We need a heavy-lift octocopter for survey and inspection crews. They want to fly big lidar heads and camera rigs from rough sites, and nothing they own lifts enough. The payload is 35 kg and up to 380 mm tall. It bolts on underneath with M5 screws, and crews should be able to slide it in from the side while the aircraft stands. The flight approval is for 76 kg at take-off. At that mass I want 15 minutes of hover with a fifth of the charge left. If one motor stops, or an accessory shorts, it must still get down in one piece.

The crews already own the batteries: 12-cell, 44.4 V, 22 Ah lithium-polymer packs of up to 182 x 144 x 95 mm and 5.25 kg. Each has two outlets for PP75 plugs on 6 AWG leads. How many we carry is up to you. The autopilot is the module we fly now: 38 mm square, a 50-pin DF12 plug, four M2.5 screws on a 30 mm square. The landing pad is 3.2 m across. Standing in the van, it has to pass under a shelf at 700 mm. It may come apart with hand keys for that, but no packed piece may be over 1.1 m in any direction. It works outdoors up to 30 °C, in dust and dew but not in rain. Ground is uneven, so expect its full weight on two feet now and then.

We'll build about thirty a year. We're a small machining and assembly shop with two people on the bench, so nothing that needs its own mould or die, please.

**Design reasoning**

**What the mass limit asks for**

At 76 kg the aircraft weighs 746 N, so each of eight rotors holds 93 N in hover. With one stopped, the other seven must balance lift, tilt and yaw together. The busiest then gives about 132 N, if the autopilot shares the load in the best way. I want more than that in hand for control, so I look for about 185 N from each rotor, twice hover.

The first layout I consider is four arms with stacked pairs of rotors. On a 3.2 m pad these could be 1.3 m propellers, and they would hover on less power. But each arm would carry two rotors' thrust, the lower propellers would turn where the legs stand, and a 0.6 m folded blade would overrun the 0.5 m of arm outside the hub. I choose eight single arms with bought 30.5 inch folding propellers on a 2107 mm motor circle. Neighbouring motors are 2107 × sin 22.5° = 806 mm apart, which leaves 31 mm between 775 mm discs. The span is 2107 + 775 = 2882 mm.

Each propeller sits directly on a bought 7215-class outrunner wound for 135 rpm/V, or 0.07 N m per ampere. Hover takes 3 N m at 3600 rpm, against 4 rated. Full throttle takes 6 N m, against a peak of 7. With one motor out, the busiest needs 3 × 132/93 = 4.3 N m, or 61 A. That is slightly over the motor's rating but inside the 65 A that its controller allows for good.

A 68 g blade with its mass taken at 0.2 m pulls 0.068 × 0.2 × 534² = 3.9 kN at 5100 rpm. A 6 mm shoulder screw takes it in double shear at 70 MPa, between a milled 7075 hub and its lid. Nylon washers give the fold its friction, and spinning pulls the blades straight.

**Getting 126 N m out of an arm**

Peak thrust of 186 N bends the arm by 186 × 0.625 = 116 N m at the root flange. Landing is slightly worse. With the full weight on two feet, each takes 373 N. Taken at the foot's middle, 768 mm from the hub's centre and 0.339 m beyond the flange, that makes 126 N m.

A single 6 mm hub plate would see about 126 000/(58 × 6²/6) = 360 MPa across a 58 mm bracket. Two 3 mm discs, 864 mm across and 100 mm apart, turn the same moment into a push and pull of 1.26 kN in their own planes. Aluminium brackets stand between them at each arm.

Folding arms would pack quickly, but each reaches 0.67 m beyond the rim. Folded down, it hits the floor, since its root is only 0.48 m up. Folded up, it stands higher than the 700 mm shelf. So the arms plug in. The tube runs through a 10 mm outer bracket into an 8 mm inner one, and a bonded sleeve's flange is screwed to the outer. The inner seat has 0.3 mm of play so that the arm slides in by hand, so I size the flange and outer bracket for the whole moment. I estimate under 180 MPa there, against a yield of 276; a proof load must confirm it. Three flange screws on anticlockwise arms, four on clockwise ones and a key in a different place stop an arm from going into the wrong socket.

The arm tube is 40 mm with a 2 mm wall. Its section modulus of 2161 mm³ gives 58 MPa at 126 N m, and the tube's own bending lifts the motor about 4 mm at peak thrust. A 30 mm tube with the same wall would bend 2.5 times as far.

Plates and tubes are routed, sawn and drilled from carbon fibre: quasi-isotropic plate of 45 GPa and roll-wrapped tube of 90 GPa. The parts list shows phenolic laminate, the shop's cutting grade. The stock to order is the carbon that these sizes are worked out for. Brackets, sleeves, clamps and motor mounts are 6061, milled or turned and anodised. At thirty aircraft a year none of this needs special tooling.

**Room for the payload**

Four legs splay 20° from arms 2, 3, 6 and 7. Their feet stand 1.42 m apart one way and 0.59 m the other, so the payload slides in through the wide side. Split rings hold each leg bracket on its arm, keys stop it from turning, and a ring pin releases the leg.

The payload hangs from eight M5 rivet nuts in two 15 × 20 × 2 mm box rails on the lower disc. If the four inner nuts carry 343 N and the rail is held only at its end screws, the moment is 86 N × 185 mm = 16 N m, or about 36 MPa beside a nut's hole.

**Four packs and a quiet compass**

Hover draws 11 kW, or 250 A. Three packs would last 66 × 0.8/250 h = 12.7 minutes; four last 16.9. They sit in wells sunk into the upper disc, with 2 mm of room all round, and a strap holds each.

Every outlet has its own plug pair. Eight pairs carry 31 A each in hover and 85 A at full throttle, on contacts rated for 120 A. They meet at two copper plates, minus over plus on a 4.4 mm separator, because currents that run back over themselves largely cancel their magnetic fields. A printed PA12 tray and cover enclose the plates and 18 sand-filled fuses.

The eight controllers lie on the lower disc. Three 10 AWG leads run from each through a terminal block beside the arm root, along inside the tube, and out through the motor mount. A gate under the outer socket lets the wired arm in.

The autopilot's carrier board rides on a tray sunk into the upper disc's opening, which keeps the antennas low. Four soft mounts of 2.5 N/mm carry about 0.52 kg at 22 Hz, well under the rotors' 60 Hz in hover. Two regulators feed three fused rails. One rail serves only the autopilot and throttle buffer, so a shorted accessory should leave them running.

**Building and opening it**

Accessory plates, brackets, posts and rails go on the lower disc first, then the bus box, controllers and harness. The upper disc follows with its wells, then the tray, arms, legs and propellers. For service, all packs are unplugged and the tray lifts out through the upper disc. The bus cover is wider than that opening, so it is tilted out after the two inner hub posts on one side are removed. With it off, a straight key reaches every fuse. Taking an arm off means undoing its flange screws and three leads at the block.

**Against the brief**

- *35 kg within 76 kg:* missed with full packs. The 21 kg airframe budget, 21 kg of packs and the payload already make 77 kg. With wiring, I estimate the airframe at 25.6 kg, which leaves 29.4 kg of payload. The full 35 kg leaves about 15.4 kg for packs. Three of the crews' weigh 15.75 kg, so only two fit the limit, and hover would fall to about 9 minutes. Their four plug pairs would also carry 170 A each at full throttle, over their 100 A fuses and 120 A contacts, so it mustn't fly on two. For 35 kg and four packs at once the airframe must come down to 76 − 35 − 21 = 20 kg before release. Where those 5.6 kg can be saved has to be worked out, and it may cost stiffness. The model doesn't have that saving yet.
- *15 minutes at 76 kg:* met by calculation, 16.9 minutes.
- *One motor out:* enough thrust and controller current, but the busiest motor gives 4.3 N m against 4 rated. How long it bears that at 30 °C has to be settled with its maker, and the descent kept within that time; the control response is to be tested.
- *Shorted accessory:* to be tested, above all the current-limit switches.
- *Payload height and fixing:* met, with 424 mm under the lowest screw and M5 threads from below.
- *Pad, shelf, packing:* met, at 2.88 m, 607 mm, and under 0.95 m for the hub with its battery plugs.
- *Batteries and autopilot:* both fit, but full protection of the pack leads is missed. A pack lead is also fed from its pack's end, and the crews' packs may have no fuses in their outlets. A chafed lead can then catch fire, so before release each of the eight plus leads needs its own 100 A fuse right behind its plug. Such a fuse shouldn't hang on its lead, so where it is fastened has to be worked out, with the hub still under 1.1 m. The fuses and longer leads add about 0.5 kg to the weight to be saved. The model doesn't have them yet, and its airframe is still the 25.6 kg one.
- *Full weight on two feet:* by estimate the arm root holds a static load, but the leg isn't shown to. Its tube takes 373 N × 0.149 m = 56 N m at the lower block, or 91 MPa before the pin's hole is counted; that hole and the knee's screws have to be worked out. The proof load on the arm root and a harder drop are to be tested.
- *30 °C, dust and dew:* not met yet, and to be tested. The motors have no seals, and the controllers sit inboard of the propellers' downwash. Before release the motor bearings need seals, the open carrier board needs a coat against dew, and the controllers' heat in still air has to be worked out.
- *No moulds or dies:* met for everything we make.

The compasses also need a flight check at full current.

design.py (build123d, millimetres) builds the pieces and their assembly, and ends with product, the parts list, where each made piece names the folder of its shop programs. Its other words: bodies: what moves as one, the first standing still; joins: how the copies of a body hold; joints: a tree, each at 0 in the pose drawn; stops: copies that meet at the end of a range; cables: drawn only; order: each copy with the way it comes from, and how far; show: about six seconds of the product at work; carries: the load of its use; yearly: how many are made in a year; spec: the ratings, loads, sizes and flows of such a product; drives: what moves each axis; tools: tool points with their payload; balances: it walks, flies, swims or balances. Part 1 of 3:

FILE: design.py
import functools
import math

from build123d import *

# Plates and tubes are sized for, and ordered in, the carbon fibre of CARBON_STOCK; the shop's nearest grade to cut is phenolic laminate

# ---- layout
MOTOR_R = 2107 / 2
ARM_ANGLES = [22.5 + 45 * k for k in range(8)]  # the first rotor turns anticlockwise, and the hands alternate
BAY_ANGLES = [45 * k for k in range(8)]  # midway between the arms
LEG_ARMS = (1, 2, 5, 6)
SHEET, HUB_GAP, CLEARANCE = 3, 100, 430
LOWER_Z = CLEARANCE + SHEET
UPPER_Z = LOWER_Z + HUB_GAP
DECK_Z = UPPER_Z + SHEET
ARM_Z = LOWER_Z + HUB_GAP / 2
LEAD_IN = 0.5
PITCH = {2.5: 0.45, 3: 0.5, 4: 0.7, 5: 0.8}  # ISO metric coarse
CLEAR = {2.5: 2.9, 3: 3.4, 4: 4.5, 5: 5.5}
UNIT_THREAD = 7  # depth of the tapped holes in bought units
PRESS, SLIP, REAMING, REAM_RUN_ON = 0.02, 0.02, 0.2, 0.7  # a dowel's hole is reamed under or over its size, from a smaller and deeper drill

# ---- hub discs
HUB_R, RIM_R, WINDOW_CORNER = 432, 408, 11
TOP_BAY, LOW_BAY = 14, 13.5  # half angles of the sector windows
TOP_SIDE_R, TOP_END_R, LOW_BAY_R = (283, RIM_R), ((205, 281), (306, RIM_R)), (303, 403)
LOW_END_R, LOW_SIDE_R = (202, 283), (222, 283)
LOW_HATCH, LOW_HATCH_Y = (120, 66), 145
OPENING, MID_SLOT = (130, 350), (146, 74)
ARM_SLOT_R, TOP_ARM_SLOT, LOW_ARM_SLOT = 378, (64, 30), (66, 54)
GORE_X, GORE_Y, GORE_OFF_ARM = 276, 300, 57  # straight edges of the three-cornered windows
POST_D, POST_R, POST_THREAD = 6.5, 420, 10  # thread depth
INNER_POST, CLIP_POST = (78, 72), (65, 286)
RAIL, RAIL_WALL, RAIL_CORNER, RAIL_Y = (616, 15, 20), 2, 1.5, 103  # two box rails on the lower disc take the payload to the inner brackets
PAYLOAD_X, RAIL_FIXING_X = (110, 190), (50, 295)  # eight M5 hard points; a bolt enters 13 to 18 from below, and ends inside its rail
RIVET_NUT, RIVET_HEAD, RIVET_BULB = (7, 10), 7.8, (9.5, 1.5)  # M5 with a small countersunk head, as set
RAIL_Z = LOWER_Z + RAIL[2]
SMA_HOLE, SMA_AT = 6.5, ((-26, -419), (26, -419))
SMA_D, SMA_PITCH, SMA_THREAD, SMA_TAIL, SMA_NUT, WHIP = 6.35, 0.706, 20, 12, (8, 10), (8, 33, 6)  # SMA bulkhead, 1/4-36; 7 of thread stay free for the whip
SMA_FLAT, SMA_FLAT_PLAY, SMA_CORNER = 2.75, 0.1, 1.6  # a D-hole keeps the jack from turning

# ---- arms
TUBE_D, TUBE_WALL, TUBE_FROM, TUBE_LENGTH = 40, 2, 330, 669
BRACKET_W, BRACKET_SCREW, BRACKET_THREAD = 58, 24, 10  # thread depth
SOCKET_T, INNER_T = 10, 8  # the root bracket is the thicker one: it takes the arm's bending into the discs
FLANGE_FROM = 429
ROOT_FROM = FLANGE_FROM - SOCKET_T
SOCKET_D, INNER_BORE, BRACKET_CORNER = 44, 40.3, 3.5
SOCKET_LEAD_IN, SPIGOT_LEAD_IN, INNER_LEAD_IN = 1.2, 1, 2.2  # they catch an arm that is 2 off centre in its socket
FOOT_DOWEL, FOOT_DOWEL_X = (3, 8), 17  # two under each bracket keep an arm's two seats in line
LEAD_GATE = 14  # from the socket down into its window, behind the flange: the motor leads pass there as the arm goes in
FLAT_WINDOW, FLAT_WINDOW_Z = (36, 9), 38
CORNER_WINDOW = ((3, 43), (19.5, 43), (19.5, 18))
INNER_WINDOW = ((-19, 42), (19, 42), (12, 26), (-12, 26))
FLANGE_PCR, FLANGE_EAR, FLANGE_R, FLANGE_T = 29, 6.5, 24.5, 5
FLANGE_SCREWS = {"CCW": (90, 240, 300), "CW": (60, 120, 240, 300)}
ARM_KEY, KEY_HOLE, KEY_R, KEY_ANGLE = (3, 16), 3.1, 26.5, {"CCW": 225, "CW": 315}  # clocks the flange, and stops an arm of the other hand 6 short
KEY_EAR = 5.5  # the flange's rim round the key, alike on both sides under the tube
SLEEVE_D, SLEEVE_LENGTH, SLEEVE_BORE = 45, 43, TUBE_D + 0.2  # glue line
SPIGOT_D, SPIGOT_LENGTH = SOCKET_D - 0.06, 7.5
ARM_PIN, ARM_PIN_HOLE, SLEEVE_PIN_Z = (2.5, 6), 2.55, 24  # a pin at each end of the tube sets the arm's length and stands its motor upright
LEAD_HOLE, SADDLE_HOLE = 12.7, 20  # the motor leads leave the tube at its root, and slant into it through the saddle
GROMMET_GRIP, GROMMET_WALL, GROMMET_LIP = 0.4, 1, (1, 0.8)

# ---- tube clamps and motor mount
CLAMP_W, CLAMP_T, CLAMP_R, CLAMP_LUG, CLAMP_SLIT, CLAMP_SCREW, CLAMP_CORNER = 55, 7, 23.5, 13, 0.5, 24, 3.5
END_PLAY = 1  # between the tube's end and the saddle's end wall
SADDLE_TO = TUBE_FROM + TUBE_LENGTH + END_PLAY - MOTOR_R
SADDLE_LENGTH, SADDLE_UNDER = 42, 10
SADDLE_CORNER = 8.5  # room for a cutter that reaches the saddle's whole length
SADDLE_FROM = SADDLE_TO - SADDLE_LENGTH
SADDLE_MID = SADDLE_TO - SADDLE_LENGTH / 2
TIP_CLAMP_X = (SADDLE_FROM + CLAMP_T / 2, SADDLE_TO - CLAMP_T / 2)
SADDLE_PIN_X = SADDLE_FROM + 4.5
END_WALL, NECK_BLEND = 3, 6  # the wall ties the platform to the whole arch, and the platform's underside blends into it
WALL_TO = SADDLE_TO + END_WALL
LEAD_ROUND = 4  # on the wall's top edge, where the motor leads lie
PLATFORM_D, PLATFORM_BORE, PLATFORM_T, PLATFORM_BLEND, DISC_SCREW_R = 100, 66, 7, 15, 44.5
DISC_HOLE, DISC_VENT, DISC_VENT_R, DISC_GAP = 20, 14, 26, 0.4  # the gap is to the saddle's end wall
MOTOR_Z = CLAMP_LUG + SHEET

# ---- motor, a bought outrunner; heights from the underside of its base
MOTOR_D, MOTOR_H, MOTOR_SCREW_R = 81, 51, 22
FOOT_D, BASE_D, BASE_CONE, BASE_FLOOR, BASE_RIM, BASE_RIM_D = 68, 80, 4, 6, 9, 76
BASE_VENT_R, BASE_VENT_HALF = (24, 36), 24  # the vents run out under the rim, between four feet
LEAD_EXIT = (16, 6.5)  # the rim bridges it, and keeps the leads 3.5 under the rotor ring
STATOR_D, STATOR_BORE, STATOR_Z, STATOR_H, SLOTS, POLES = 72, 30, 12, 15, 24, 22
YOKE_R, TOOTH_W, SHOE, END_TURN = 22, 3.2, (1.5, 7), 3.5
STATOR_FLAT, STATOR_SHOULDER, BASE_H = 14.2, 34, 33
BEARING_BORE, BEARING_D, BEARING_W, BEARING_Z, BEARING_SHOULDER, BEARING_RACES = 12, 24, 6, (4, 27), 21, (15.8, 16.4)  # 6901
AIR_GAP, RING_BORE, RING_Z = 0.5, 77, (10, 31)
RING_GROOVE, RING_GROOVES_Z = (0.6, 0.25), [15 + 1.7 * k for k in range(8)]
LUG_W, LUG_H, LUG_BLEND = 4, 2.5, 1.6
BELL_RIM_Z, BELL_NECK_Z, BELL_SEAT_R, BELL_INSIDE = 35, 46, 14.5, ((36.5, 33), (22, 37))
SPOKES, BELL_WINDOW_R, BELL_WINDOW_W = 9, (22, 36.5), (13, 17)
BELL_UNDER = BELL_INSIDE[1][1]
SHAFT_HEAD, COLLAR_D, RETAINER_T = (14, 2.5), 15, 3  # the head is the propeller's pilot

# ---- propeller, 30.5 x 9.7 inch, folding
PIVOT_R, YOKE_END_R, YOKE_WAIST, YOKE_T, HUB_BOSS_D, HUB_NECK, YOKE_BLEND = 37, 12, 20, 3, 29, 3, 6
ROOT_T, WASHER, WASHER_T, PIVOT_HOLE = 6, (22, 6.2), 0.5, 6  # the washers bear the blade's bending over the whole yoke end
PIVOT_HEAD, PIVOT_SHOULDER, PIVOT_THREAD = (10, 4.5), (5.96, 12), 9.5  # ISO 7379, 6 x 12; the shoulder ends inside the lid, so the nut sets the friction
HUB_H = HUB_NECK + YOKE_T + ROOT_T + 2 * WASHER_T
BLADE_Z = HUB_H - WASHER_T - ROOT_T / 2
HUB_SCREW_R, LID_SCREW_R, LID_THREAD, HUB_PILOT = 10.5, 11, 7, (SHAFT_HEAD[0] + 0.05, 3)
BLADE_ROOT = ((20, 18), (-8, 18), (-18, 7), (-18, -5), (-10, -13), (20, -13))
BLADE_ROWS = (  # span; y of the leading and trailing edge; their heights; thickness; bluntness
    (14, 17.5, -12.5, 0, 0, 5.7, 1), (25, 18, -14, 0.8, -1.2, 5.7, 0.8), (40, 18.5, -23, 3, -6, 5.6, 0.35),
    (60, 19, -34, 4.5, -11.5, 5.3, 0.1), (85, 19.5, -41, 5, -14, 5, 0), (115, 20, -42.5, 5, -12.5, 4.5, 0),
    (150, 20, -40.5, 4.8, -9.7, 4, 0), (185, 20, -36.5, 4.7, -7.1, 3.4, 0), (220, 19.5, -31.5, 4.5, -5, 2.8, 0),
    (252, 19, -26.7, 4.3, -3.4, 2.3, 0), (280, 18, -22.3, 4.2, -2.3, 1.9, 0), (303, 16.5, -18.5, 4, -1.5, 1.6, 0),
    (321, 14, -15.4, 3.6, -0.9, 1.3, 0), (334, 10.7, -13.1, 3.1, -0.6, 1.1, 0), (343, 6, -11.5, 2.4, -0.3, 0.9, 0),
    (349, 0, -10.4, 1.5, -0.2, 0.8, 0))
BLADE_CAMBER = 0.015
STOWED = (3.5, 7.2)  # how far the two blades of a pair converge
BLADE_RANGE = ((-0.5, 221), (-0.5, 215))
ROTOR_POSE = (2, -3, 3, -7, 2.5, 0, -1, -3)

# ---- legs
LEG_R, LEG_CLAMP_X, LEG_SPLAY, KNEE_W = 613, 17, 20, 64
LEG_D, LEG_WALL = 25, 1.5
SEAT_LUG, SEAT_THREAD, CHEEK_SCREW_Z, CAP_SCREW_Z, CHEEK_THREAD, CHEEK_T = 27, 9, -17, 7, 8, 4
LEG_KEY, LEG_KEY_HOLE = (4, 10), 4.1  # one in each lower clamp places the bracket and keeps it from turning; on arms without a leg the holes drain the tube
CHEEK_OUTLINE = ((-22, 12), (22, 12), (22, -22), (16, -40), (26, -68), (-12, -82), (-27, -43), (-22, -22))
CHEEK_WINDOWS = ((20, 20), (13, 20))
SOCKET_AT, BLOCK_PITCH, BLOCK_L, BLOCK_T, BLOCK_SCREW = (-7, -36), 36, 38, 10, 14
LEG_BORE, LEG_SOCKET_DEPTH, LEG_STOP_D, LEG_LEAD_IN = LEG_D + 0.2, 7, 18, 1.5
PIN_D, PIN_HOLE, PIN_RING, PIN_BALL = 4, 4.1, 9, (1.2, 0.45)  # the ball's radius and how far it stands out
LEG_PIN_HOLE, LEG_PIN_OFF = 5, 0.25  # toward the foot: room for the pin above and for its ball below
PLUG_D, PLUG_BORE, PLUG_LENGTH = LEG_D - 2 * LEG_WALL - 0.3, 16, 55
FOOT_H, FOOT_EDGE, FOOT_STEM, FOOT_GRIP = 6, 5, 14, 0.6
LEG_TOP = BLOCK_T / 2 - LEG_SOCKET_DEPTH
PIN_DEPTH = BLOCK_PITCH - LEG_TOP + LEG_PIN_OFF
SPLAY = math.radians(LEG_SPLAY)
LEG_LENGTH = round((ARM_Z + SOCKET_AT[1] - FOOT_EDGE - (LEG_D / 2 - FOOT_EDGE) * math.sin(SPLAY)) / math.cos(SPLAY) + FOOT_EDGE - FOOT_H - LEG_TOP, 1)

# ---- battery wells
WELL_AT, WELL, WELL_FRAME, WELL_SCREW, WELL_DEPTH = (176, 172), (148, 186), (168, 214), (79, 52), 55
FLOOR, FLOOR_EAR, FLOOR_WINDOW, FLOOR_WINDOW_X, PAD = (140, 208), 14, (34, 168), 35, (34, 180, 1.5)
STRAP_X, STRAP_SLOT, STRAP_W, STRAP_T, STRAP_RISE, BUCKLE = 87.5, (5, 22), 16, 1.2, 12, (9, 30, 9)
FLOOR_Z = UPPER_Z - WELL_DEPTH - SHEET

# ---- avionics
DAMPER_AT, DAMPER_D, DAMPER_H, DAMPER_WAIST = (78, 143), 26, 20, (22, 10)
DAMPER_WALL, DAMPER_END, DAMPER_BOSS, DAMPER_VENT = 1, 3, (9, 8), 2  # hollow and soft: the tray rides at 22 Hz, under the rotors' 60 Hz in hover
HANGER_X, HANGER, HANGER_SCREW = 55, (8, 18, 50), 5
TRAY, TRAY_SLOTS = (120, 336), ((0, -128, 84, 9), (0, 142, 84, 30), (0, 60, 70, 9))
TRAY_Z = DECK_Z + DAMPER_H - HANGER[2]
MAST_X, MAST_Y, MAST_H = 43, (-81, 113), 80
BRIDGE_W, BRIDGE_D, GNSS_D, GNSS_H, GNSS_SCREW = 12, 50, 66, 18, 16
BOARD, BOARD_Y, BOARD_STANDOFF = (60, 160, 1.6), -38, 10
BOARD_HOLES = [(x, y) for x in (-25, 25) for y in (-75, 12, 75)]
BOARD_Z, BOARD_CORNER, BOARD_HOLE = TRAY_Z + BOARD_STANDOFF, 4, 3.2
PILOT, PILOT_Y, PILOT_SCREW, PILOT_HOLE = (38, 38, 22), -14, 15, 2.7
PILOT_FOOT = (5, 3)  # as high as the mated Hirose DF12 (3.0) connector under it
PORTS = {"power 1": (-10, -71), "power 2": (10, -71), "gnss 1": (-21, -45), "gnss 2": (-7, -45), "receiver": (7, -45), "modem": (21, -45),
         "arming": (-9, 13), "range": (9, 13), **{f"current {k + 1}": (x, 27) for k, x in enumerate((19.5, -19.5, -6.5, 6.5))},
         **{f"throttle {k + 1}": at for k, at in enumerate(((14, 64), (5, 73), (-5, 73), (-14, 64), (-14, 55), (-5, 55), (5, 55), (14, 55)))}}
MODEM, MODEM_Y, RECEIVER, RECEIVER_AT = (56, 30, 13), 88, (40, 22, 12), (-20, -152)
SWITCH_HOLE, SWITCH_AT, SWITCH_BUSH, SWITCH_PITCH, SWITCH_NUT = 7.2, (25, -152), (7, 3), 0.75, (10, 1.8)

# ---- power
ESC, ESC_FINNED, ESC_X, ESC_Y, ESC_SCREW, ESC_LEAD_Z = (76, 37, 22), 50, 138, (25, 75), 31, 10
BLOCK, BLOCK_AT, POLE_PITCH, POLE_Z, BLOCK_FIXING = (54, 26, 24), (376, 62), 16, 10, (8, -9.5)  # its screws lie under the deck's windows
REGULATOR, REGULATOR_X, REGULATOR_SCREW = (36, 22, 14), 201, 12
ESC_PAD, ESC_LANE = (31.5, 4.5, 17), 7  # the supply leads enter the top of its inner end, and the phases leave the outer side by side
TAP_D, FEED_D, PHASE_D, MAIN_D, SIGNAL_D = 3, 4.7, 4.7, 7, 2  # 14, 10, 10 and 6 AWG silicone; screened signal leads
BEND = 3.15  # a lead's radius in a bend, in diameters
FUSE, FUSE_BODY, FUSE_PITCH, FUSE_HOLE, TAB = (56, 12.7), (26, 17.7), 42, 6.4, 1  # BS 88-4, size LET
LUG_EYE, LUG_NECK, LUG_RISE, PACK_LUG, FEED_LUG, TAP_LUG = (10, 5.3), 8, 0.2, 8, 5.5, 4
TERMINAL_SCREW = 8  # M5
BUS_T, PLUS_SPINE, MINUS_SPINE, BUS_ARM, BUS_CORNER = 4, 44, 16, 12, 2  # two I-shaped plates, minus directly over plus
BUS_X, ROW, CROSS_Y, PACK_Y = 16, 21, 58, 72  # the plus screws: five rows along the spine, and the packs' beyond each crosshead
PACK_X, PACK_PLUS, PACK_MINUS = 34, 22, 5.25  # a well's leads lie plus, minus, minus, plus about one line, so their fields cancel
SEPARATOR_T, TIP_POCKET = PACK_LUG + 2 * LUG_RISE - BUS_T, (6, 2.6)  # brings those four leads to one height; blind pockets take the screws' tips
PLUS_Z = LOWER_Z + 30  # top face
MINUS_Z = PLUS_Z + SEPARATOR_T + BUS_T
SPLIT_Z = PLUS_Z + TAB + LUG_RISE + PACK_LUG / 2  # tray and cover part along the pack leads' middle
TUB, BUS_BOX, BOX_CORNER, BOX_WALL, BOX_FLOOR = (155, 133), (140, 274), 3, 2.4, 2  # the deep middle stands on the disc, the ends lie on the rails
BOX_LIP, BOX_PLAY, COVER_H, DRAIN = 2, 0.3, 16.5, 2
INSERTS, INSERT_RUN_ON = {3: (4, 5), 5: (6.4, 7)}, 1.5  # heat-set, each in a boss of twice its diameter
POST_FLANGE = (10, 1.5)  # on the M5 inserts, wider than a fuse's hole: tag and lug are clamped on brass, and no plastic bears the screw's pull
SPIGOT_Y, BUS_SHOULDER, COVER_SCREW_AT, COVER_SEAT = 47, 12, (46.5, 130), (6.4, 3)
SPIGOT_HOLE = 2 * (INSERTS[3][0] + BOX_PLAY)  # two bosses of the tray pass through the plus plate, and keep the minus plate's screws from it
SENSOR, SENSOR_Y, SENSOR_EYE, SENSOR_SCREW, SENSOR_SOCKET = (30, 16, 32), 116, 17, 11, 5  # its top stands through the cover
SENSOR_Z = RAIL_Z + BOX_FLOOR

# ---- harness
BRAID, LEAD_GAP = 0.5, 0.1  # wall of the braided sleeves, and the room between leads in them
CLIP_FOOT, CLIP_GRIP = 1.6, 0.6  # a clip's screw draws it that much under its sleeve's diameter
QUAD = (MAIN_D + LEAD_GAP) / 2  # a well's four leads lie in a square, like poles on its diagonals
TRUNK_D, TRUNK_BEND, TRUNK_COLLAR, TRUNK_CLIP = 18.2, 32, (19.4, 12), (1.8, 12.7, 15.5)  # the clip: wall, width, screw to middle
TRUNK_X, TRUNK_Z = CLIP_POST[0] - TRUNK_CLIP[2], UPPER_Z - TRUNK_CLIP[0] - (TRUNK_D - CLIP_GRIP) / 2
TRUNK = ((PACK_X, 182, SPLIT_Z), (PACK_X, 196, SPLIT_Z), (TRUNK_X, 262, TRUNK_Z), (TRUNK_X, 314, TRUNK_Z), (68, 336, DECK_Z + 14))
TREFOIL = (PHASE_D + LEAD_GAP) / math.sqrt(3)  # a motor's three leads lie in a triangle
LOOM_D, LOOM_BEND, LOOM_CLIP = 11.4, 30, (1.2, 10, 10.5)
LOOM_Z = RAIL_Z + LOOM_CLIP[0] + (LOOM_D - CLIP_GRIP) / 2  # the looms run level, over the rails and on standoffs as high as these
LOOMS = (  # arms 1 to 4, and turned half round 5 to 8: the sleeve's path; its clips, each by its stretch, its distance along that, and its screw's side
    (((240, 188), (240, 48)), ((0, 25, -1), (0, 188 - RAIL_Y, 1))),
    (((66, 310), (215, 125), (215, 95)), ((0, 30, 1), (0, 130, 1), (1, 125 - RAIL_Y, -1))),
    (((-215, 235), (-215, 95)), ((0, 30, 1), (0, 235 - RAIL_Y, 1))),
    (((-304, 25), (-211, 25)), ((0, 11, 1), (0, 88, 1))))
LOOM_ENDS = (  # a loom turns past its block, before its sleeve and behind it: how far, and the step from lead to lead
    ((12, 0), (26, 6), (20, -4)), ((16, 2), (45, 6), (26, -5)), ((20, 8), (6, -1), (25, 5)), ((18, 5), (15, 4), (6, 0)))
TIP_SLEEVE = (PHASE_D + LEAD_GAP + 2 * BRAID, 2 * (PHASE_D + LEAD_GAP))  # over three leads side by side: its thickness
TIP_START, TIP_RISE, TIP_DIVE = (-27, 0, 22.5), 45, 64  # the motor leads leave the winding, rise over the end wall's round and dive through the saddle
TIP_UP, TIP_DOWN = (-12.5, -3, 21.5), (29, 44)  # from the round: a corner, the sleeve's mouth, the crest; from the crest: the sleeve's end, a corner
TIE, TIE_HEAD = (2.5, 1), (4.5, 4.5, 3.5)  # round tube, saddle and sleeve, inboard of the outer clamp
TIE_X = SADDLE_TO - CLAMP_T - TIE_HEAD[0] / 2 - 0.25
PLUG, PLUG_DOVETAIL = (48, 16), (30, 5, 0.8)  # Powerpole PP75 housing, rated 120 A on 6 AWG
PLUG_PAIRS = (  # x, y, height over the deck, heading, roll; two pairs for each well
    ((116, 420, 18, 80, 0), (175, 402, 20, 43, 0)), ((-56, 420, 18, 78, 180), (-143, 392, 20, 155, 155)),
    ((-68, -420, 22, -92, 60), (-126, -382, 13, -121, 180)), ((59, -408, 22, -102, -60), (126, -396, 22, -53, 90)))
WELL_LEADS = (  # which pair takes the red lead; then plus and minus of each pair: where the lead turns, past the sleeve and before the plug
    (1, ((11, 4), (15, 6), (16, 4), (11, 4))), (1, ((20, 4), (25, 4), (14, 4), (10, 4))), (0, ((12, 3), (31, 5), (18, 9), (13, 4))), (1, ((18, 4), (15, 4), (11, 4), (11, 4))))
RIM_SCREW_R, RIM_SCREW_ANGLE, NUT_PLATE_R, NUT_PLATE_Y = 416, 7.5, 293, 35
SOCKET_BAY, SOCKET_PLATE, SOCKET_HOLE, SOCKET_HOLES = 225, (285, 424, 124, 86), 23, ((388, -42), (380, -7), (378, 21))
RANGE_BAY, RANGE_TONGUE, RANGE_AT, RANGEFINDER, RANGE_LENS, RANGE_SCREW = 315, (362, 44), (388, -12), (34, 40, 22), 18, 15

ON_FLOOR = (Align.CENTER, Align.CENTER, Align.MIN)
HANGING = (Align.CENTER, Align.CENTER, Align.MAX)


def polar(r, angle):
    return r * math.cos(math.radians(angle)), r * math.sin(math.radians(angle))


def turned(point, angle):
    c, s = polar(1, angle)
    return point[0] * c - point[1] * s, point[0] * s + point[1] * c


def quartered(x, y):
    return [(x, y), (-x, y), (-x, -y), (x, -y)]


def cross(r, start=45):
    return [polar(r, start + 90 * k) for k in range(4)]


def along_leg(down, across=0):
    """A point of the leg bracket's plane, from the socket's middle."""
    x, z = turned((across, -down), LEG_SPLAY)
    return SOCKET_AT[0] + x, SOCKET_AT[1] + z


def loom_clips(k):
    """Where the clips of an arm's loom stand: the origin on the screw, the ring toward -y."""
    path, clips = LOOMS[k % 4]
    headings = [math.degrees(math.atan2(b[1] - a[1], b[0] - a[0])) for a, b in zip(path, path[1:])]
    return [Rot(0, 0, 180 * (k // 4)) * Pos(*path[n], RAIL_Z) * Rot(0, 0, headings[n]) * Pos(along, side * LOOM_CLIP[2]) * Rot(0, 0, 180 * (side < 0)) for n, along, side in clips]


# ---- hole patterns
HUB_POSTS, CLIP_POSTS = [polar(POST_R, a) for a in BAY_ANGLES] + quartered(*INNER_POST), quartered(*CLIP_POST)
POSTS = HUB_POSTS + CLIP_POSTS
RAIL_NUTS = [(way * x, 0) for x in RAIL_FIXING_X + PAYLOAD_X for way in (-1, 1)]
RAIL_FIXING, HARD_POINTS = ([p for x in xs for p in quartered(x, RAIL_Y)] for xs in (RAIL_FIXING_X, PAYLOAD_X))
LOOM_CLIPS = [loom_clips(k) for k in range(8)]
CLIP_SCREWS = [(round(clip.position.X, 2), round(clip.position.Y, 2)) for clips in LOOM_CLIPS for clip in clips]
STANDOFFS, RAIL_TAPS = [(x, y) for x, y in CLIP_SCREWS if abs(y) != RAIL_Y], [(x, 0) for x, y in CLIP_SCREWS if y == RAIL_Y]
INNER_MID, ROOT_MID = TUBE_FROM + INNER_T / 2, ROOT_FROM + SOCKET_T / 2
BRACKET_HOLES = [turned((r, y), a) for a in ARM_ANGLES for r in (INNER_MID, ROOT_MID) for y in (-BRACKET_SCREW, BRACKET_SCREW)]
DOWEL_HOLES = [turned((r, y), a) for r in (ROOT_MID, INNER_MID) for a in ARM_ANGLES for y in (-FOOT_DOWEL_X, FOOT_DOWEL_X)]
WELLS = quartered(*WELL_AT)
WELL_HOLES = [(x + u, y + v) for x, y in WELLS for u, v in quartered(*WELL_SCREW)]
DAMPERS = quartered(*DAMPER_AT)
HANGERS = quartered(HANGER_X, DAMPER_AT[1])
HANGER_HOLES = [(x, y + v) for x, y in HANGERS for v in (-HANGER_SCREW, HANGER_SCREW)]
MASTS = [(x, y) for y in MAST_Y for x in (-MAST_X, MAST_X)]
PILOT_HOLES = [(x, y + PILOT_Y) for x, y in quartered(PILOT_SCREW, PILOT_SCREW)]
BOARD_POSTS = [(x, y + BOARD_Y) for x, y in BOARD_HOLES]
ESCS = [(math.copysign(ESC_X, x), math.copysign(ESC_Y[abs(y) > abs(x)], y)) for x, y in (polar(1, a) for a in ARM_ANGLES)]
ESC_HOLES = [(x + u, y) for x, y in ESCS for u in (-ESC_SCREW, ESC_SCREW)]
BLOCK_HOLES = [turned((BLOCK_AT[0] + u, BLOCK_AT[1] + BLOCK_FIXING[1]), a) for a in ARM_ANGLES for u in (-BLOCK_FIXING[0], BLOCK_FIXING[0])]
RIM_FIXING = [polar(RIM_SCREW_R, a) for a in (-RIM_SCREW_ANGLE, RIM_SCREW_ANGLE)]
SOCKET_FIXING = RIM_FIXING + [(NUT_PLATE_R, y) for y in (-NUT_PLATE_Y, NUT_PLATE_Y)]
ACCESSORY_HOLES = [turned(p, SOCKET_BAY) for p in SOCKET_FIXING] + [turned(p, RANGE_BAY) for p in RIM_FIXING]
RANGE_HOLES = [(0, -RANGE_SCREW), (0, RANGE_SCREW)]
CHEEK_HOLES = [(x, CHEEK_SCREW_Z) for x in (-LEG_CLAMP_X, LEG_CLAMP_X)] + [along_leg(d, b) for d in (0, BLOCK_PITCH) for b in (-BLOCK_SCREW, BLOCK_SCREW)]
CAP_HOLES = [(x, CAP_SCREW_Z) for x in (-LEG_CLAMP_X, LEG_CLAMP_X)]
POST_X = BUS_X + FUSE_PITCH
FEEDS = [(math.copysign(1, x), math.copysign(ROW * (1 + ESC_Y.index(abs(y))), y)) for x, y in ESCS]  # side of the bus, y of the fuse
TAPS = [(side, 0) for side in (-1, 1)]
PACKS = [(side, end, out) for side, end in quartered(1, 1) for out in (-1, 1)]  # side, end, inner or outer
PLUS_TERMINALS, FUSE_POSTS = ([(side * (PACK_X + out * PACK_PLUS), end * (PACK_Y + reach)) for side, end, out in PACKS] + [(side * (BUS_X + reach), y) for side, y in FEEDS + TAPS]
                              for reach in (0, FUSE_PITCH))
SHARED_MINUS = [(0, -1.5 * ROW), (0, 1.5 * ROW)]  # the inner controllers, left and right on one screw
SINGLE_MINUS = [(side * (PACK_X + out * PACK_MINUS), end * CROSS_Y) for side, end, out in PACKS] + quartered(POST_X, CROSS_Y) + [(0, side * ROW / 2) for side, _ in TAPS]
SPIGOTS, BUS_PADS, TRAY_FIXING, COVER_SCREWS = [(0, -SPIGOT_Y), (0, SPIGOT_Y)], quartered(PACK_X, CROSS_Y), quartered(POST_X, 2 * ROW), quartered(*COVER_SCREW_AT)
SENSORS = quartered(PACK_X, SENSOR_Y)
REGULATORS = [(side * REGULATOR_X, 0) for side, _ in TAPS]
REGULATOR_HOLES = [(-REGULATOR_SCREW, 0), (REGULATOR_SCREW, 0)]
SENSOR_HOLES = [(x + u, y) for x, y in SENSORS for u in (-SENSOR_SCREW, SENSOR_SCREW)]
UNIT_HOLES = ESC_HOLES + BLOCK_HOLES + STANDOFFS + TRAY_FIXING + [(x + u, y + v) for x, y in REGULATORS for u, v in REGULATOR_HOLES]


# ---- shared features
def drill(d, points):
    """Through holes along z."""
    with Locations(*points):
        Hole(d / 2)


def tapped(d, depth):
    """A blind thread at the current places, with the tap drill's run-on of three pitches."""
    Hole(d / 2, depth)
    Hole((d - PITCH[d]) / 2, depth + 3 * PITCH[d])


def lead_in(part, d, *heights, size=LEAD_IN):
    """Chamfers the circular edges of that diameter at those heights."""
    chamfer([e for e in part.edges().filter_by(GeomType.CIRCLE) if abs(e.radius - d / 2) < 1e-3 and any(abs(e.arc_center.Z - z) < 1e-3 for z in heights)], size)


def outline(points, corner=0):
    with BuildSketch() as sketch:
        with BuildLine():
            Polyline(*points, close=True)
        make_face()
        if corner:
            fillet(sketch.vertices(), corner)
    face = sketch.face()
    return face if face.normal_at().Z > 0 else -face


def half_section(points):
    """A lathe profile (radius, z), ready to revolve."""
    return Plane.XZ * outline(points)


def sector(radii, half, corner=WINDOW_CORNER):
    """A window between two arcs and two radial edges, about +x."""
    with BuildSketch() as sketch:
        Circle(radii[1])
        Circle(radii[0], mode=Mode.SUBTRACT)
        Polygon((0, 0), polar(2 * radii[1], -half), polar(2 * radii[1], half), align=None, mode=Mode.INTERSECT)
        fillet(sketch.vertices(), corner)
    return sketch.sketch


def gore(corner, first, second):
    """A three-cornered window: two straight edges from a corner, at those headings, and the rim."""
    with BuildSketch() as sketch:
        Circle(RIM_R)
        Polygon(corner, *[Vector(corner) + Vector(polar(HUB_R, a)) for a in (first, second)], align=None, mode=Mode.INTERSECT)
        fillet(sketch.vertices(), WINDOW_CORNER)
    return sketch.sketch


def hull(circles):
    """The taut outline round circles (x, y, r), given anticlockwise."""
    touches = []
    for (x0, y0, r0), (x1, y1, r1) in zip(circles, circles[1:] + circles[:1]):
        out = math.degrees(math.atan2(y1 - y0, x1 - x0) - math.acos((r0 - r1) / math.hypot(x1 - x0, y1 - y0)))
        touches += [Vector(x0, y0) + Vector(polar(r0, out)), Vector(x1, y1) + Vector(polar(r1, out))]
    with BuildSketch() as sketch:
        Polygon(*touches, align=None)
        for x, y, r in circles:
            with Locations((x, y)):
                Circle(r)
    return sketch.sketch


def flatted(d, flat, corner=0):
    """A circle with a flat on its +x side, that far from its centre."""
    with BuildSketch() as sketch:
        Circle(d / 2)
        with Locations((flat, 0)):
            Rectangle(d, d, align=(Align.MIN, Align.CENTER), mode=Mode.SUBTRACT)
        if corner:
            fillet(sketch.vertices(), corner)
    return sketch.sketch


def inside_corners(sketch, radius):
    """The corners of a sketch that lie on a circle about its origin."""
    return [v for v in sketch.vertices() if abs(math.hypot(v.X, v.Y) - radius) < 1e-3 and min(abs(v.X), abs(v.Y)) > 1e-3]


# ---- hub
def make_top_plate():
    arm = math.radians(ARM_ANGLES[0])
    side_gore = gore((GORE_X, GORE_X * math.tan(arm) + GORE_OFF_ARM / math.cos(arm)), ARM_ANGLES[0], 90)
    end_gore = gore((GORE_Y * math.tan(arm) + GORE_OFF_ARM / math.cos(arm), GORE_Y), 0, ARM_ANGLES[1])
    gores = [side_gore, end_gore, mirror(side_gore, Plane.YZ), mirror(end_gore, Plane.YZ)]
    jack_hole = flatted(SMA_HOLE, SMA_FLAT + SMA_FLAT_PLAY, SMA_CORNER)
    with BuildPart() as plate:
        with BuildSketch():
            Circle(HUB_R)
            RectangleRounded(*OPENING, 8, mode=Mode.SUBTRACT)
            with PolarLocations(0, 2):
                add([sector(TOP_SIDE_R, TOP_BAY), *gores], mode=Mode.SUBTRACT)
            with PolarLocations(0, 2, 90):
                add([sector(radii, TOP_BAY) for radii in TOP_END_R], mode=Mode.SUBTRACT)
            with PolarLocations(ARM_SLOT_R, 8, ARM_ANGLES[0]):
                RectangleRounded(*TOP_ARM_SLOT, 5, mode=Mode.SUBTRACT)
            with PolarLocations(WELL_AT[0], 2):
                RectangleRounded(*MID_SLOT, WINDOW_CORNER, mode=Mode.SUBTRACT)
            with Locations(*WELLS):
                RectangleRounded(*WELL, 4, mode=Mode.SUBTRACT)
                with Locations((-STRAP_X, 0), (STRAP_X, 0)):
                    RectangleRounded(*STRAP_SLOT, 2, mode=Mode.SUBTRACT)
            with Locations(*SMA_AT):
                add(jack_hole, mode=Mode.SUBTRACT)
        extrude(amount=SHEET)
        drill(CLEAR[3], POSTS + WELL_HOLES)
        drill(CLEAR[4], BRACKET_HOLES + DAMPERS)
    return plate.part


def make_bottom_plate():
    with BuildPart() as plate:
        with BuildSketch():
            Circle(HUB_R)
            with PolarLocations(0, 8):
                add(sector(LOW_BAY_R, LOW_BAY), mode=Mode.SUBTRACT)
            with PolarLocations(0, 2):
                add(sector(LOW_SIDE_R, LOW_BAY), mode=Mode.SUBTRACT)
            with PolarLocations(0, 2, 90):
                add(sector(LOW_END_R, LOW_BAY), mode=Mode.SUBTRACT)
            with Locations((0, -LOW_HATCH_Y), (0, LOW_HATCH_Y)):
                RectangleRounded(*LOW_HATCH, WINDOW_CORNER, mode=Mode.SUBTRACT)
            with PolarLocations(ARM_SLOT_R, 8, ARM_ANGLES[0]):
                RectangleRounded(*LOW_ARM_SLOT, 8, mode=Mode.SUBTRACT)
        extrude(amount=SHEET)
        drill(CLEAR[3], POSTS + UNIT_HOLES + ACCESSORY_HOLES)
        drill(CLEAR[4], BRACKET_HOLES)
        drill(FOOT_DOWEL[0] + SLIP, DOWEL_HOLES)
        drill(CLEAR[5], RAIL_FIXING + HARD_POINTS)
        drill(SMA_HOLE, SMA_AT)
    return plate.part


def make_payload_rail():
    length, width, height = RAIL
    with BuildPart() as rail:
        with BuildSketch(Plane.YZ):
            with Locations((0, height / 2)):
                RectangleRounded(width, height, RAIL_CORNER)
                Rectangle(width - 2 * RAIL_WALL, height - 2 * RAIL_WALL, mode=Mode.SUBTRACT)
        extrude(amount=length / 2, both=True)
        with Locations(*[Location((x, y, 0), (180, 0, 0)) for x, y in RAIL_NUTS]):
            CounterSinkHole(RIVET_NUT[0] / 2, RIVET_HEAD / 2, RAIL_WALL, 90)
        with Locations(*[(x, y, height) for x, y in RAIL_TAPS]):
            Hole(3 / 2, RAIL_WALL)  # M3
    return rail.part


def make_rivet_nut():
    (d, length), (bulb, fold) = RIVET_NUT, RIVET_BULB
    section = half_section([(5 / 2, 0), (RIVET_HEAD / 2, 0), (d / 2, (RIVET_HEAD - d) / 2), (d / 2, RAIL_WALL), (bulb / 2, RAIL_WALL), (bulb / 2, RAIL_WALL + fold),
                            (d / 2, RAIL_WALL + fold), (d / 2, length), (5 / 2, length)])
    with BuildPart() as part:
        revolve(section, Axis.Z)
    return part.part


def post(length):
    with BuildPart() as part:
        Cylinder(POST_D / 2, length, align=ON_FLOOR)
        with Locations(Pos(0, 0, length), Rot(180, 0, 0)):
            tapped(3, POST_THREAD)
    return part.part


def make_hub_post():
    return post(HUB_GAP)


def make_clip_post():
    """A lead clip's foot lies between it and the deck."""
    return post(HUB_GAP - CLIP_FOOT)


def make_well_post():
    return post(WELL_DEPTH)


def make_antenna_post():
    return post(MAST_H)


def bracket(thick, bore, mouth, windows, hand=None):
    """A bulkhead between the hub discs, lying flat: y is up in the aircraft, z outward. A root bracket has a hand."""
    with BuildPart() as part:
        with BuildSketch():
            Rectangle(BRACKET_W, HUB_GAP)
            add(windows, mode=Mode.SUBTRACT)
        extrude(amount=thick)
        Hole(bore / 2)
        lead_in(part, bore, thick, size=mouth)
        if hand:
            Box(LEAD_GATE, FLAT_WINDOW_Z, thick, align=(Align.CENTER, Align.MAX, Align.MIN), mode=Mode.SUBTRACT)
            drill(5, [polar(FLANGE_PCR, a) for a in FLANGE_SCREWS[hand]])  # M5
            drill(ARM_KEY[0] - PRESS, [polar(KEY_R, KEY_ANGLE[hand])])
        with Locations(*[Location((x, way * HUB_GAP / 2, thick / 2), (-90 * way, 0, 0)) for x in (-BRACKET_SCREW, BRACKET_SCREW) for way in (1, -1)]):
            tapped(4, BRACKET_THREAD)
        with Locations(*[Location((x, -HUB_GAP / 2, thick / 2), (90, 0, 0)) for x in (-FOOT_DOWEL_X, FOOT_DOWEL_X)]):
            Hole((FOOT_DOWEL[0] - PRESS) / 2, FOOT_DOWEL[1] - SHEET)
            Hole((FOOT_DOWEL[0] - REAMING) / 2, FOOT_DOWEL[1] - SHEET + REAM_RUN_ON)
    return part.part


def flat_window(way):
    return Pos(0, way * FLAT_WINDOW_Z) * outline(quartered(FLAT_WINDOW[0] / 2, FLAT_WINDOW[1] / 2), BRACKET_CORNER)


def make_root_bracket_ccw():
    corners = [outline([(way * x, y) for x, y in CORNER_WINDOW], BRACKET_CORNER) for way in (1, -1)]
    return bracket(SOCKET_T, SOCKET_D, SOCKET_LEAD_IN, [flat_window(-1), *corners], "CCW")


def make_root_bracket_cw():
    return bracket(SOCKET_T, SOCKET_D, SOCKET_LEAD_IN, [flat_window(-1), flat_window(1)], "CW")


def make_inner_bracket():
    return bracket(INNER_T, INNER_BORE, INNER_LEAD_IN, [outline([(x, way * y) for x, y in INNER_WINDOW], BRACKET_CORNER) for way in (1, -1)])


def flange_outline(hand):
    ears = [(a, (*polar(FLANGE_PCR, a), FLANGE_EAR)) for a in FLANGE_SCREWS[hand]] + [(a, (*polar(KEY_R, a), KEY_EAR)) for a in KEY_ANGLE.values()]
    return hull([circle for _, circle in sorted(ears + [(a, (0, 0, FLANGE_R)) for a in (0, 180)])])


def sleeve(hand):
    flange = flange_outline(hand)
    with BuildPart() as part:
        extrude(flange, FLANGE_T, dir=(0, 0, 1))
        Cylinder(SLEEVE_D / 2, SLEEVE_LENGTH, align=ON_FLOOR)
        Cylinder(SPIGOT_D / 2, SPIGOT_LENGTH, align=HANGING)
        Hole(SLEEVE_BORE / 2)
        lead_in(part, SLEEVE_BORE, SLEEVE_LENGTH)
        lead_in(part, SLEEVE_D, SLEEVE_LENGTH)
        lead_in(part, SPIGOT_D, -SPIGOT_LENGTH, size=SPIGOT_LEAD_IN)
        drill(CLEAR[5], [polar(FLANGE_PCR, a) for a in FLANGE_SCREWS[hand]])
        drill(KEY_HOLE, [polar(KEY_R, KEY_ANGLE[hand])])
        with Locations(Location((0, SLEEVE_D / 2, SLEEVE_PIN_Z), (-90, 0, 0))):
            Hole((ARM_PIN[0] - PRESS) / 2, ARM_PIN[1])
    return part.part


def make_sleeve_ccw():
    return sleeve("CCW")


def make_sleeve_cw():
    return sleeve("CW")


SLEEVE_PIN_R = FLANGE_FROM + SLEEVE_PIN_Z
ARM_HOLES = [(r - TUBE_FROM, way, d) for r, way, d in (  # along the tube; on top or under; size
    (ARM_SLOT_R, -1, LEAD_HOLE), (SLEEVE_PIN_R, 1, ARM_PIN_HOLE), (LEG_R - LEG_CLAMP_X, -1, LEG_KEY_HOLE), (LEG_R + LEG_CLAMP_X, -1, LEG_KEY_HOLE),
    (MOTOR_R + SADDLE_PIN_X, 1, ARM_PIN_HOLE), (MOTOR_R + SADDLE_MID, 1, SADDLE_HOLE))]


def make_arm_tube():
    with BuildPart() as tube:
        with BuildSketch(Plane.YZ):
            Circle(TUBE_D / 2)
            Circle(TUBE_D / 2 - TUBE_WALL, mode=Mode.SUBTRACT)
        extrude(amount=TUBE_LENGTH)
        for x, way, d in ARM_HOLES:
            with Locations((x, 0, way * TUBE_D / 2)):
                Cylinder(d / 2, TUBE_D / 2, mode=Mode.SUBTRACT)
    return tube.part


def grommet(hole, length):
    with BuildPart() as bush:
        Cylinder((hole + GROMMET_GRIP) / 2, length, align=HANGING)
        Cylinder(hole / 2 + GROMMET_LIP[0], GROMMET_LIP[1], align=ON_FLOOR)
        Hole(hole / 2 - GROMMET_WALL)
    return bush.part


def clamp_half(lug, corner=0, width=CLAMP_W, closed=False):
    """Half a clamp ring with a lug at each side, above the tube's axis."""
    with BuildSketch() as sketch:
        Circle(CLAMP_R)
        Rectangle(width, 2 * lug)
        if corner:
            fillet(inside_corners(sketch, CLAMP_R), corner)
        if not closed:
            Circle(TUBE_D / 2, mode=Mode.SUBTRACT)
        with Locations((0, CLAMP_SLIT)):
            Rectangle(2 * width, width, align=(Align.CENTER, Align.MIN), mode=Mode.INTERSECT)
    return sketch.sketch

def make_tube_clamp():
    section = clamp_half(CLAMP_LUG, CLAMP_CORNER)
    with BuildPart() as clamp:
        extrude(section, CLAMP_T / 2, both=True)
        with Locations(*[Location((x, CLAMP_LUG, 0), (-90, 0, 0)) for x in (-CLAMP_SCREW, CLAMP_SCREW)]):
            Hole(CLEAR[3] / 2)
    return clamp.part


def make_leg_cap():
    """The upper half of a leg's ring. The cheeks are screwed to it once the ring is drawn tight."""
    section = clamp_half(CLAMP_LUG, CLAMP_CORNER, KNEE_W)
    with BuildPart() as cap:
        extrude(section, CLAMP_T / 2, both=True)
        with Locations(*[Location((x, CLAMP_LUG, 0), (-90, 0, 0)) for x in (-CLAMP_SCREW, CLAMP_SCREW)]):
            Hole(CLEAR[3] / 2)
        with Locations(*[Location((way * KNEE_W / 2, CAP_SCREW_Z, 0), (0, 90 * way, 0)) for way in (1, -1)]):
            Hole(3 / 2, KNEE_W / 2 - CLAMP_SCREW)  # M3, through to the clamp screw's hole
    return cap.part


def make_leg_clamp():
    section = clamp_half(SEAT_LUG, width=KNEE_W)
    with BuildPart() as clamp:
        extrude(section, CLAMP_T / 2, both=True)
        with Locations(*[Location((x, CLAMP_SLIT, 0), (90, 0, 0)) for x in (-CLAMP_SCREW, CLAMP_SCREW)]):
            tapped(3, SEAT_THREAD)
        with Locations(*[Location((way * KNEE_W / 2, -CHEEK_SCREW_Z, 0), (0, 90 * way, 0)) for way in (1, -1)]):
            tapped(3, CHEEK_THREAD)
        with Locations(Location((0, SEAT_LUG, 0), (-90, 0, 0))):
            Hole((LEG_KEY[0] - PRESS) / 2)
    return clamp.part


def platform_outline(reach):
    """Round under the motor, and blended into a neck as wide as the saddle."""
    with BuildSketch() as plan:
        Circle(PLATFORM_D / 2)
        Rectangle(reach, CLAMP_W, align=(Align.MAX, Align.CENTER))
        fillet(inside_corners(plan, PLATFORM_D / 2), PLATFORM_BLEND)
    return plan.sketch


def make_motor_mount():
    """Origin where the arm's axis meets the motor's."""
    platform = platform_outline(-SADDLE_TO)
    section = Plane.YZ.offset(SADDLE_FROM) * clamp_half(CLAMP_LUG, SADDLE_CORNER)
    wall = Plane.YZ.offset(SADDLE_TO) * clamp_half(CLAMP_LUG, SADDLE_CORNER, closed=True)
    with BuildPart() as mount:
        with BuildSketch(Plane.XY.offset(CLAMP_SLIT)):
            add(platform)
            Circle(PLATFORM_BORE / 2, mode=Mode.SUBTRACT)
        extrude(amount=CLAMP_LUG - CLAMP_SLIT)
        with BuildSketch(Plane.XZ):  # the platform's underside
            with Locations((WALL_TO, CLAMP_LUG - PLATFORM_T)):
                RectangleRounded(2 * PLATFORM_D, PLATFORM_D, NECK_BLEND, align=(Align.MIN, Align.MAX))
        extrude(amount=PLATFORM_D, both=True, mode=Mode.SUBTRACT)
        extrude(wall, END_WALL, dir=(1, 0, 0))
        extrude(section, SADDLE_LENGTH, dir=(1, 0, 0))
        with BuildSketch(Plane.XZ):  # the round under the motor leads
            with Locations((WALL_TO - LEAD_ROUND, CLAMP_R - LEAD_ROUND)):
                Rectangle(2 * LEAD_ROUND, 2 * LEAD_ROUND, align=Align.MIN)
                Circle(LEAD_ROUND, mode=Mode.SUBTRACT)
        extrude(amount=CLAMP_W / 2, both=True, mode=Mode.SUBTRACT)
        with Locations((SADDLE_MID, 0, 0)):
            Box(SADDLE_LENGTH - 2 * CLAMP_T, 2 * CLAMP_W, 2 * SADDLE_UNDER, mode=Mode.SUBTRACT)
            Hole(SADDLE_HOLE / 2)
        drill(3, cross(DISC_SCREW_R) + [(x, y) for x in TIP_CLAMP_X for y in (-CLAMP_SCREW, CLAMP_SCREW)])  # M3
        drill(ARM_PIN[0] - PRESS, [(SADDLE_PIN_X, 0)])
    return mount.part


def make_motor_disc():
    platform = platform_outline(-WALL_TO - DISC_GAP)
    with BuildPart() as disc:
        with BuildSketch():
            add(platform)
            Circle(DISC_HOLE / 2, mode=Mode.SUBTRACT)
            with PolarLocations(DISC_VENT_R, 4):
                Circle(DISC_VENT / 2, mode=Mode.SUBTRACT)
        extrude(amount=SHEET)
        drill(CLEAR[3], cross(DISC_SCREW_R))
        drill(CLEAR[4], cross(MOTOR_SCREW_R))
    return disc.part


# ---- motor
def make_motor_base():
    seat, shoulder, lower = BEARING_D / 2, BEARING_SHOULDER / 2, BEARING_Z[0] + BEARING_W
    section = half_section([(FOOT_D / 2, 0), (BASE_D / 2, BASE_CONE), (BASE_D / 2, BASE_RIM), (BASE_RIM_D / 2, BASE_RIM), (BASE_RIM_D / 2, BASE_FLOOR),
                            (STATOR_SHOULDER / 2, BASE_FLOOR), (STATOR_SHOULDER / 2, STATOR_Z), (STATOR_BORE / 2, STATOR_Z), (STATOR_BORE / 2, BASE_H),
                            (seat, BASE_H), (seat, BEARING_Z[1]), (shoulder, BEARING_Z[1]), (shoulder, lower), (seat, lower), (seat, 0)])
    with BuildPart() as base:
        revolve(section, Axis.Z)
        with Locations((-STATOR_FLAT, 0, STATOR_Z)):
            Box(STATOR_BORE, STATOR_BORE, BASE_H, align=(Align.MAX, Align.CENTER, Align.MIN), mode=Mode.SUBTRACT)
        for reach, height in ((BASE_VENT_R[1], BASE_RIM), (BASE_D, BASE_CONE)):
            with BuildSketch():
                with PolarLocations(0, 4):
                    add(sector((BASE_VENT_R[0], reach), BASE_VENT_HALF, 3.5))
            extrude(amount=height, mode=Mode.SUBTRACT)
        with Locations((-BASE_D / 2, 0)):
            Box(BASE_D - FOOT_D, *LEAD_EXIT, align=ON_FLOOR, mode=Mode.SUBTRACT)
        drill(4, cross(MOTOR_SCREW_R))  # M4
    return base.part


def make_stator():
    with BuildPart() as core:
        with BuildSketch(Plane.XY.offset(STATOR_Z)):
            Circle(YOKE_R)
            with PolarLocations(0, SLOTS):
                Rectangle(STATOR_D / 2, TOOTH_W, align=(Align.MIN, Align.CENTER))
            with PolarLocations(STATOR_D / 2, SLOTS):
                Rectangle(2 * SHOE[0], SHOE[1])
            Circle(STATOR_D / 2, mode=Mode.INTERSECT)
            Circle(STATOR_BORE / 2, mode=Mode.SUBTRACT)
            with Locations((-STATOR_FLAT, 0)):
                Rectangle(2, STATOR_BORE / 2, align=(Align.MAX, Align.CENTER))
        extrude(amount=STATOR_H)
    return core.part


def make_winding():
    inner, outer, middle = YOKE_R + 0.3, STATOR_D / 2 - SHOE[0] - 0.3, STATOR_Z + STATOR_H / 2
    with BuildPart() as coil:
        for r in (inner, outer):
            with BuildSketch(Plane.YZ.offset(r)):
                with Locations((0, middle)):
                    SlotOverall(STATOR_H + 2 * END_TURN, 2 * r * math.tan(math.pi / SLOTS) - 0.4, rotation=90)
        loft()
        with Locations((0, 0, middle)):
            Box(STATOR_D, TOOTH_W, STATOR_H, mode=Mode.SUBTRACT)
    with BuildPart() as winding:
        with BuildSketch(Plane.XY.offset(STATOR_Z - END_TURN - 0.5)):  # the ring of phase links
            Circle(YOKE_R + 4)
            Circle(YOKE_R + 1, mode=Mode.SUBTRACT)
        extrude(amount=2)
        with PolarLocations(0, SLOTS):
            add(coil.part)
    return winding.part


def make_magnet_ring():
    face, back = STATOR_D / 2 + AIR_GAP, RING_BORE / 2
    with BuildPart() as ring:
        with BuildSketch(Plane.XY.offset(STATOR_Z)):
            Circle(back)
            Circle(face, mode=Mode.SUBTRACT)
            with PolarLocations(face, POLES):
                Rectangle(3, 1.5, mode=Mode.SUBTRACT)
        extrude(amount=STATOR_H)
    return ring.part


def lugged():
    """The bell's spigot, with the lugs that key it to the rotor ring."""
    with BuildSketch() as sketch:
        Circle(RING_BORE / 2)
        with PolarLocations(0, SPOKES, 180 / SPOKES):
            Rectangle(MOTOR_D / 2 + 2, LUG_W, align=(Align.MIN, Align.CENTER))
        fillet(inside_corners(sketch, RING_BORE / 2), LUG_BLEND)
    return sketch.sketch


def make_rotor_ring():
    notches = Pos(0, 0, RING_Z[1] - LUG_H) * lugged()
    with BuildPart() as ring:
        with BuildSketch(Plane.XZ):
            with Locations((RING_BORE / 2, RING_Z[0])):
                Rectangle((MOTOR_D - RING_BORE) / 2, RING_Z[1] - RING_Z[0], align=Align.MIN)
            with Locations(*[(MOTOR_D / 2, z) for z in RING_GROOVES_Z]):
                Rectangle(2 * RING_GROOVE[1], RING_GROOVE[0], mode=Mode.SUBTRACT)
        revolve(axis=Axis.Z)
        extrude(notches, LUG_H, dir=(0, 0, 1), mode=Mode.SUBTRACT)
    return ring.part


BELL_Z = RING_Z[1] - LUG_H
BELL_OUTSIDE = ((MOTOR_D / 2, BELL_Z), (MOTOR_D / 2, BELL_RIM_Z), (RING_BORE / 2 - 1, BELL_RIM_Z), (33, 38.5), (26, 41.5), (BELL_SEAT_R + 2, BELL_NECK_Z - 1.5),
                (BELL_SEAT_R, BELL_NECK_Z), (BELL_SEAT_R, MOTOR_H))


def bell_window():
    near, far = BELL_WINDOW_R
    with BuildSketch() as sketch:
        add(hull([(near + BELL_WINDOW_W[0] / 2, 0, BELL_WINDOW_W[0] / 2), (far + 1, 0, BELL_WINDOW_W[1] / 2)]))
        Circle(far - 0.2, mode=Mode.INTERSECT)
        fillet(inside_corners(sketch, far - 0.2), 3)
    return sketch.sketch


def make_motor_bell():
    section = half_section([*BELL_OUTSIDE, (BEARING_BORE / 2, MOTOR_H), (BEARING_BORE / 2, BELL_UNDER), *BELL_INSIDE[::-1], (BELL_INSIDE[0][0], BELL_Z)])
    with BuildPart() as bell:
        revolve(section, Axis.Z)
        with BuildSketch(Plane.XY.offset(BELL_Z)):
            Circle(MOTOR_D)
            add(lugged(), mode=Mode.SUBTRACT)
        extrude(amount=LUG_H, mode=Mode.SUBTRACT)
        with BuildSketch():
            with PolarLocations(0, SPOKES):
                add(bell_window())
        extrude(amount=MOTOR_H, mode=Mode.SUBTRACT)
        drill(4, cross(HUB_SCREW_R))  # M4
    return bell.part


def make_motor_shaft():
    """With its retainer and spacers as collars; their screw and the bearings' preload spring are inside the bought unit"""
    lower, upper = BEARING_Z
    with BuildPart() as shaft:
        for d, z0, z1 in ((BEARING_BORE, lower, MOTOR_H), (COLLAR_D, lower - RETAINER_T, lower), (COLLAR_D, lower + BEARING_W, upper), (COLLAR_D, BASE_H, BELL_UNDER),
                          (SHAFT_HEAD[0], MOTOR_H, MOTOR_H + SHAFT_HEAD[1])):
            with Locations((0, 0, z0)):
                Cylinder(d / 2, z1 - z0, align=ON_FLOOR)
        lead_in(shaft, SHAFT_HEAD[0], MOTOR_H + SHAFT_HEAD[1])
    return shaft.part


@functools.cache
def ring(outside, bore, height):
    with BuildPart() as part:
        Cylinder(outside / 2, height, align=ON_FLOOR)
        Hole(bore / 2)
    return part.part


# ---- propeller
def yoke_outline():
    with BuildSketch() as sketch:
        Circle(HUB_BOSS_D / 2)
        Rectangle(YOKE_WAIST, 2 * PIVOT_R)
        with Locations((0, -PIVOT_R), (0, PIVOT_R)):
            Circle(YOKE_END_R)
        fillet([v for v in sketch.vertices() if abs(abs(v.X) - YOKE_WAIST / 2) < 1e-3], YOKE_BLEND)
    return sketch.sketch


PIVOTS = [(0, PIVOT_R), (0, -PIVOT_R)]


def make_propeller_hub():
    yoke = Pos(0, 0, HUB_NECK) * yoke_outline()
    with BuildPart() as hub:
        Cylinder(HUB_BOSS_D / 2, HUB_H, align=ON_FLOOR)
        extrude(yoke, YOKE_T, dir=(0, 0, 1))
        Hole(HUB_PILOT[0] / 2, HUB_PILOT[1])
        lead_in(hub, HUB_PILOT[0], 0)
        drill(CLEAR[4], cross(HUB_SCREW_R))
        drill(PIVOT_HOLE, PIVOTS)
        with Locations(*[(x, y, HUB_H) for x, y in cross(LID_SCREW_R, 0)]):
            tapped(3, LID_THREAD)
    return hub.part


def make_hub_lid():
    yoke = yoke_outline()
    with BuildPart() as lid:
        extrude(yoke, YOKE_T, dir=(0, 0, 1))
        drill(CLEAR[4], cross(HUB_SCREW_R))
        drill(CLEAR[3], cross(LID_SCREW_R, 0))
        drill(PIVOT_HOLE, PIVOTS)
    return lid.part


def make_pivot_bolt():
    with BuildPart() as bolt:
        Cylinder(PIVOT_HEAD[0] / 2, PIVOT_HEAD[1], align=ON_FLOOR)
        Cylinder(PIVOT_SHOULDER[0] / 2, PIVOT_SHOULDER[1], align=HANGING)
        Cylinder(5 / 2, PIVOT_SHOULDER[1] + PIVOT_THREAD, align=HANGING)
        with BuildSketch(Plane.XY.offset(PIVOT_HEAD[1])):
            RegularPolygon(3 / 2, 6, major_radius=False)
        extrude(amount=-2.5, mode=Mode.SUBTRACT)
    return bolt.part


def aerofoil(span, lead_y, trail_y, lead_z, trail_z, thick, blunt):
    def point(t, side):
        half = thick / 2 * ((1 - blunt) * 2.6 * math.sqrt(t) * (1 - t) + blunt * math.sqrt(1 - (2 * t - 1) ** 4) * 0.95) + 0.15 * t
        camber = 4 * t * (1 - t) * BLADE_CAMBER * (lead_y - trail_y) * (1 - blunt)
        return Vector(span, lead_y + (trail_y - lead_y) * t, lead_z + (trail_z - lead_z) * t + camber + side * half)

    steps = [(1 - math.cos(k * math.pi / 8)) / 2 for k in range(9)]
    points = [point(t, 1) for t in steps[::-1]] + [point(t, -1) for t in steps[1:]]
    return Face(Wire([Edge.make_spline(points, parameters=list(range(len(points)))), Edge.make_line(points[-1], points[0])]))


@functools.cache
def make_blade_ccw():
    root, sections = outline(BLADE_ROOT, 3), [aerofoil(*row) for row in BLADE_ROWS]
    with BuildPart() as blade:
        loft(sections)
        extrude(root, ROOT_T / 2, both=True)
        Hole(PIVOT_HOLE / 2)
    return blade.part


def make_blade_cw():
    with BuildPart() as blade:
        add(make_blade_ccw())
        mirror(about=Plane.XZ, mode=Mode.REPLACE)
    return blade.part


# ---- legs
def make_leg_cheek():
    with BuildPart() as cheek:
        with BuildSketch():
            add(outline(CHEEK_OUTLINE, 3))
            with Locations((0, -CHEEK_WINDOWS[0][1] / 2)):
                RectangleRounded(*CHEEK_WINDOWS[0], 4, mode=Mode.SUBTRACT)
            with Locations(along_leg(BLOCK_PITCH / 2)):
                RectangleRounded(*CHEEK_WINDOWS[1], 4, rotation=LEG_SPLAY, mode=Mode.SUBTRACT)
        extrude(amount=CHEEK_T / 2, both=True)
        drill(CLEAR[3], CHEEK_HOLES + CAP_HOLES)
    return cheek.part


def leg_block(socket):
    """The blocks between the cheeks; the leg comes in from +z. The upper one stops it, the lower one takes the pin."""
    with BuildPart() as block:
        Box(BLOCK_L, KNEE_W, BLOCK_T)
        if socket:
            with Locations((0, 0, BLOCK_T / 2)):
                CounterBoreHole(LEG_STOP_D / 2, LEG_BORE / 2, LEG_SOCKET_DEPTH)
        else:
            Hole(LEG_BORE / 2)
        lead_in(block, LEG_BORE, BLOCK_T / 2, size=LEG_LEAD_IN if socket else LEAD_IN)
        if not socket:
            with Locations(Rot(0, 90, 0)):
                Hole(PIN_HOLE / 2)
        with Locations(*[Location((x, way * KNEE_W / 2, 0), (-90 * way, 0, 0)) for x in (-BLOCK_SCREW, BLOCK_SCREW) for way in (1, -1)]):
            tapped(3, CHEEK_THREAD)
    return block.part


def make_leg_socket():
    return leg_block(True)


def make_leg_guide():
    return leg_block(False)


def pinned_tube(outside, bore, length, chamfered=False):
    with BuildPart() as tube:
        Cylinder(outside / 2, length, align=ON_FLOOR)
        if chamfered:
            lead_in(tube, outside, 0)
        Hole(bore / 2)
        with Locations(Location((0, 0, PIN_DEPTH), (0, 90, 0))):
            Hole(LEG_PIN_HOLE / 2)
    return tube.part


def make_leg_tube():
    return pinned_tube(LEG_D, LEG_D - 2 * LEG_WALL, LEG_LENGTH, chamfered=True)


def make_leg_plug():
    return pinned_tube(PLUG_D, PLUG_BORE, PLUG_LENGTH)
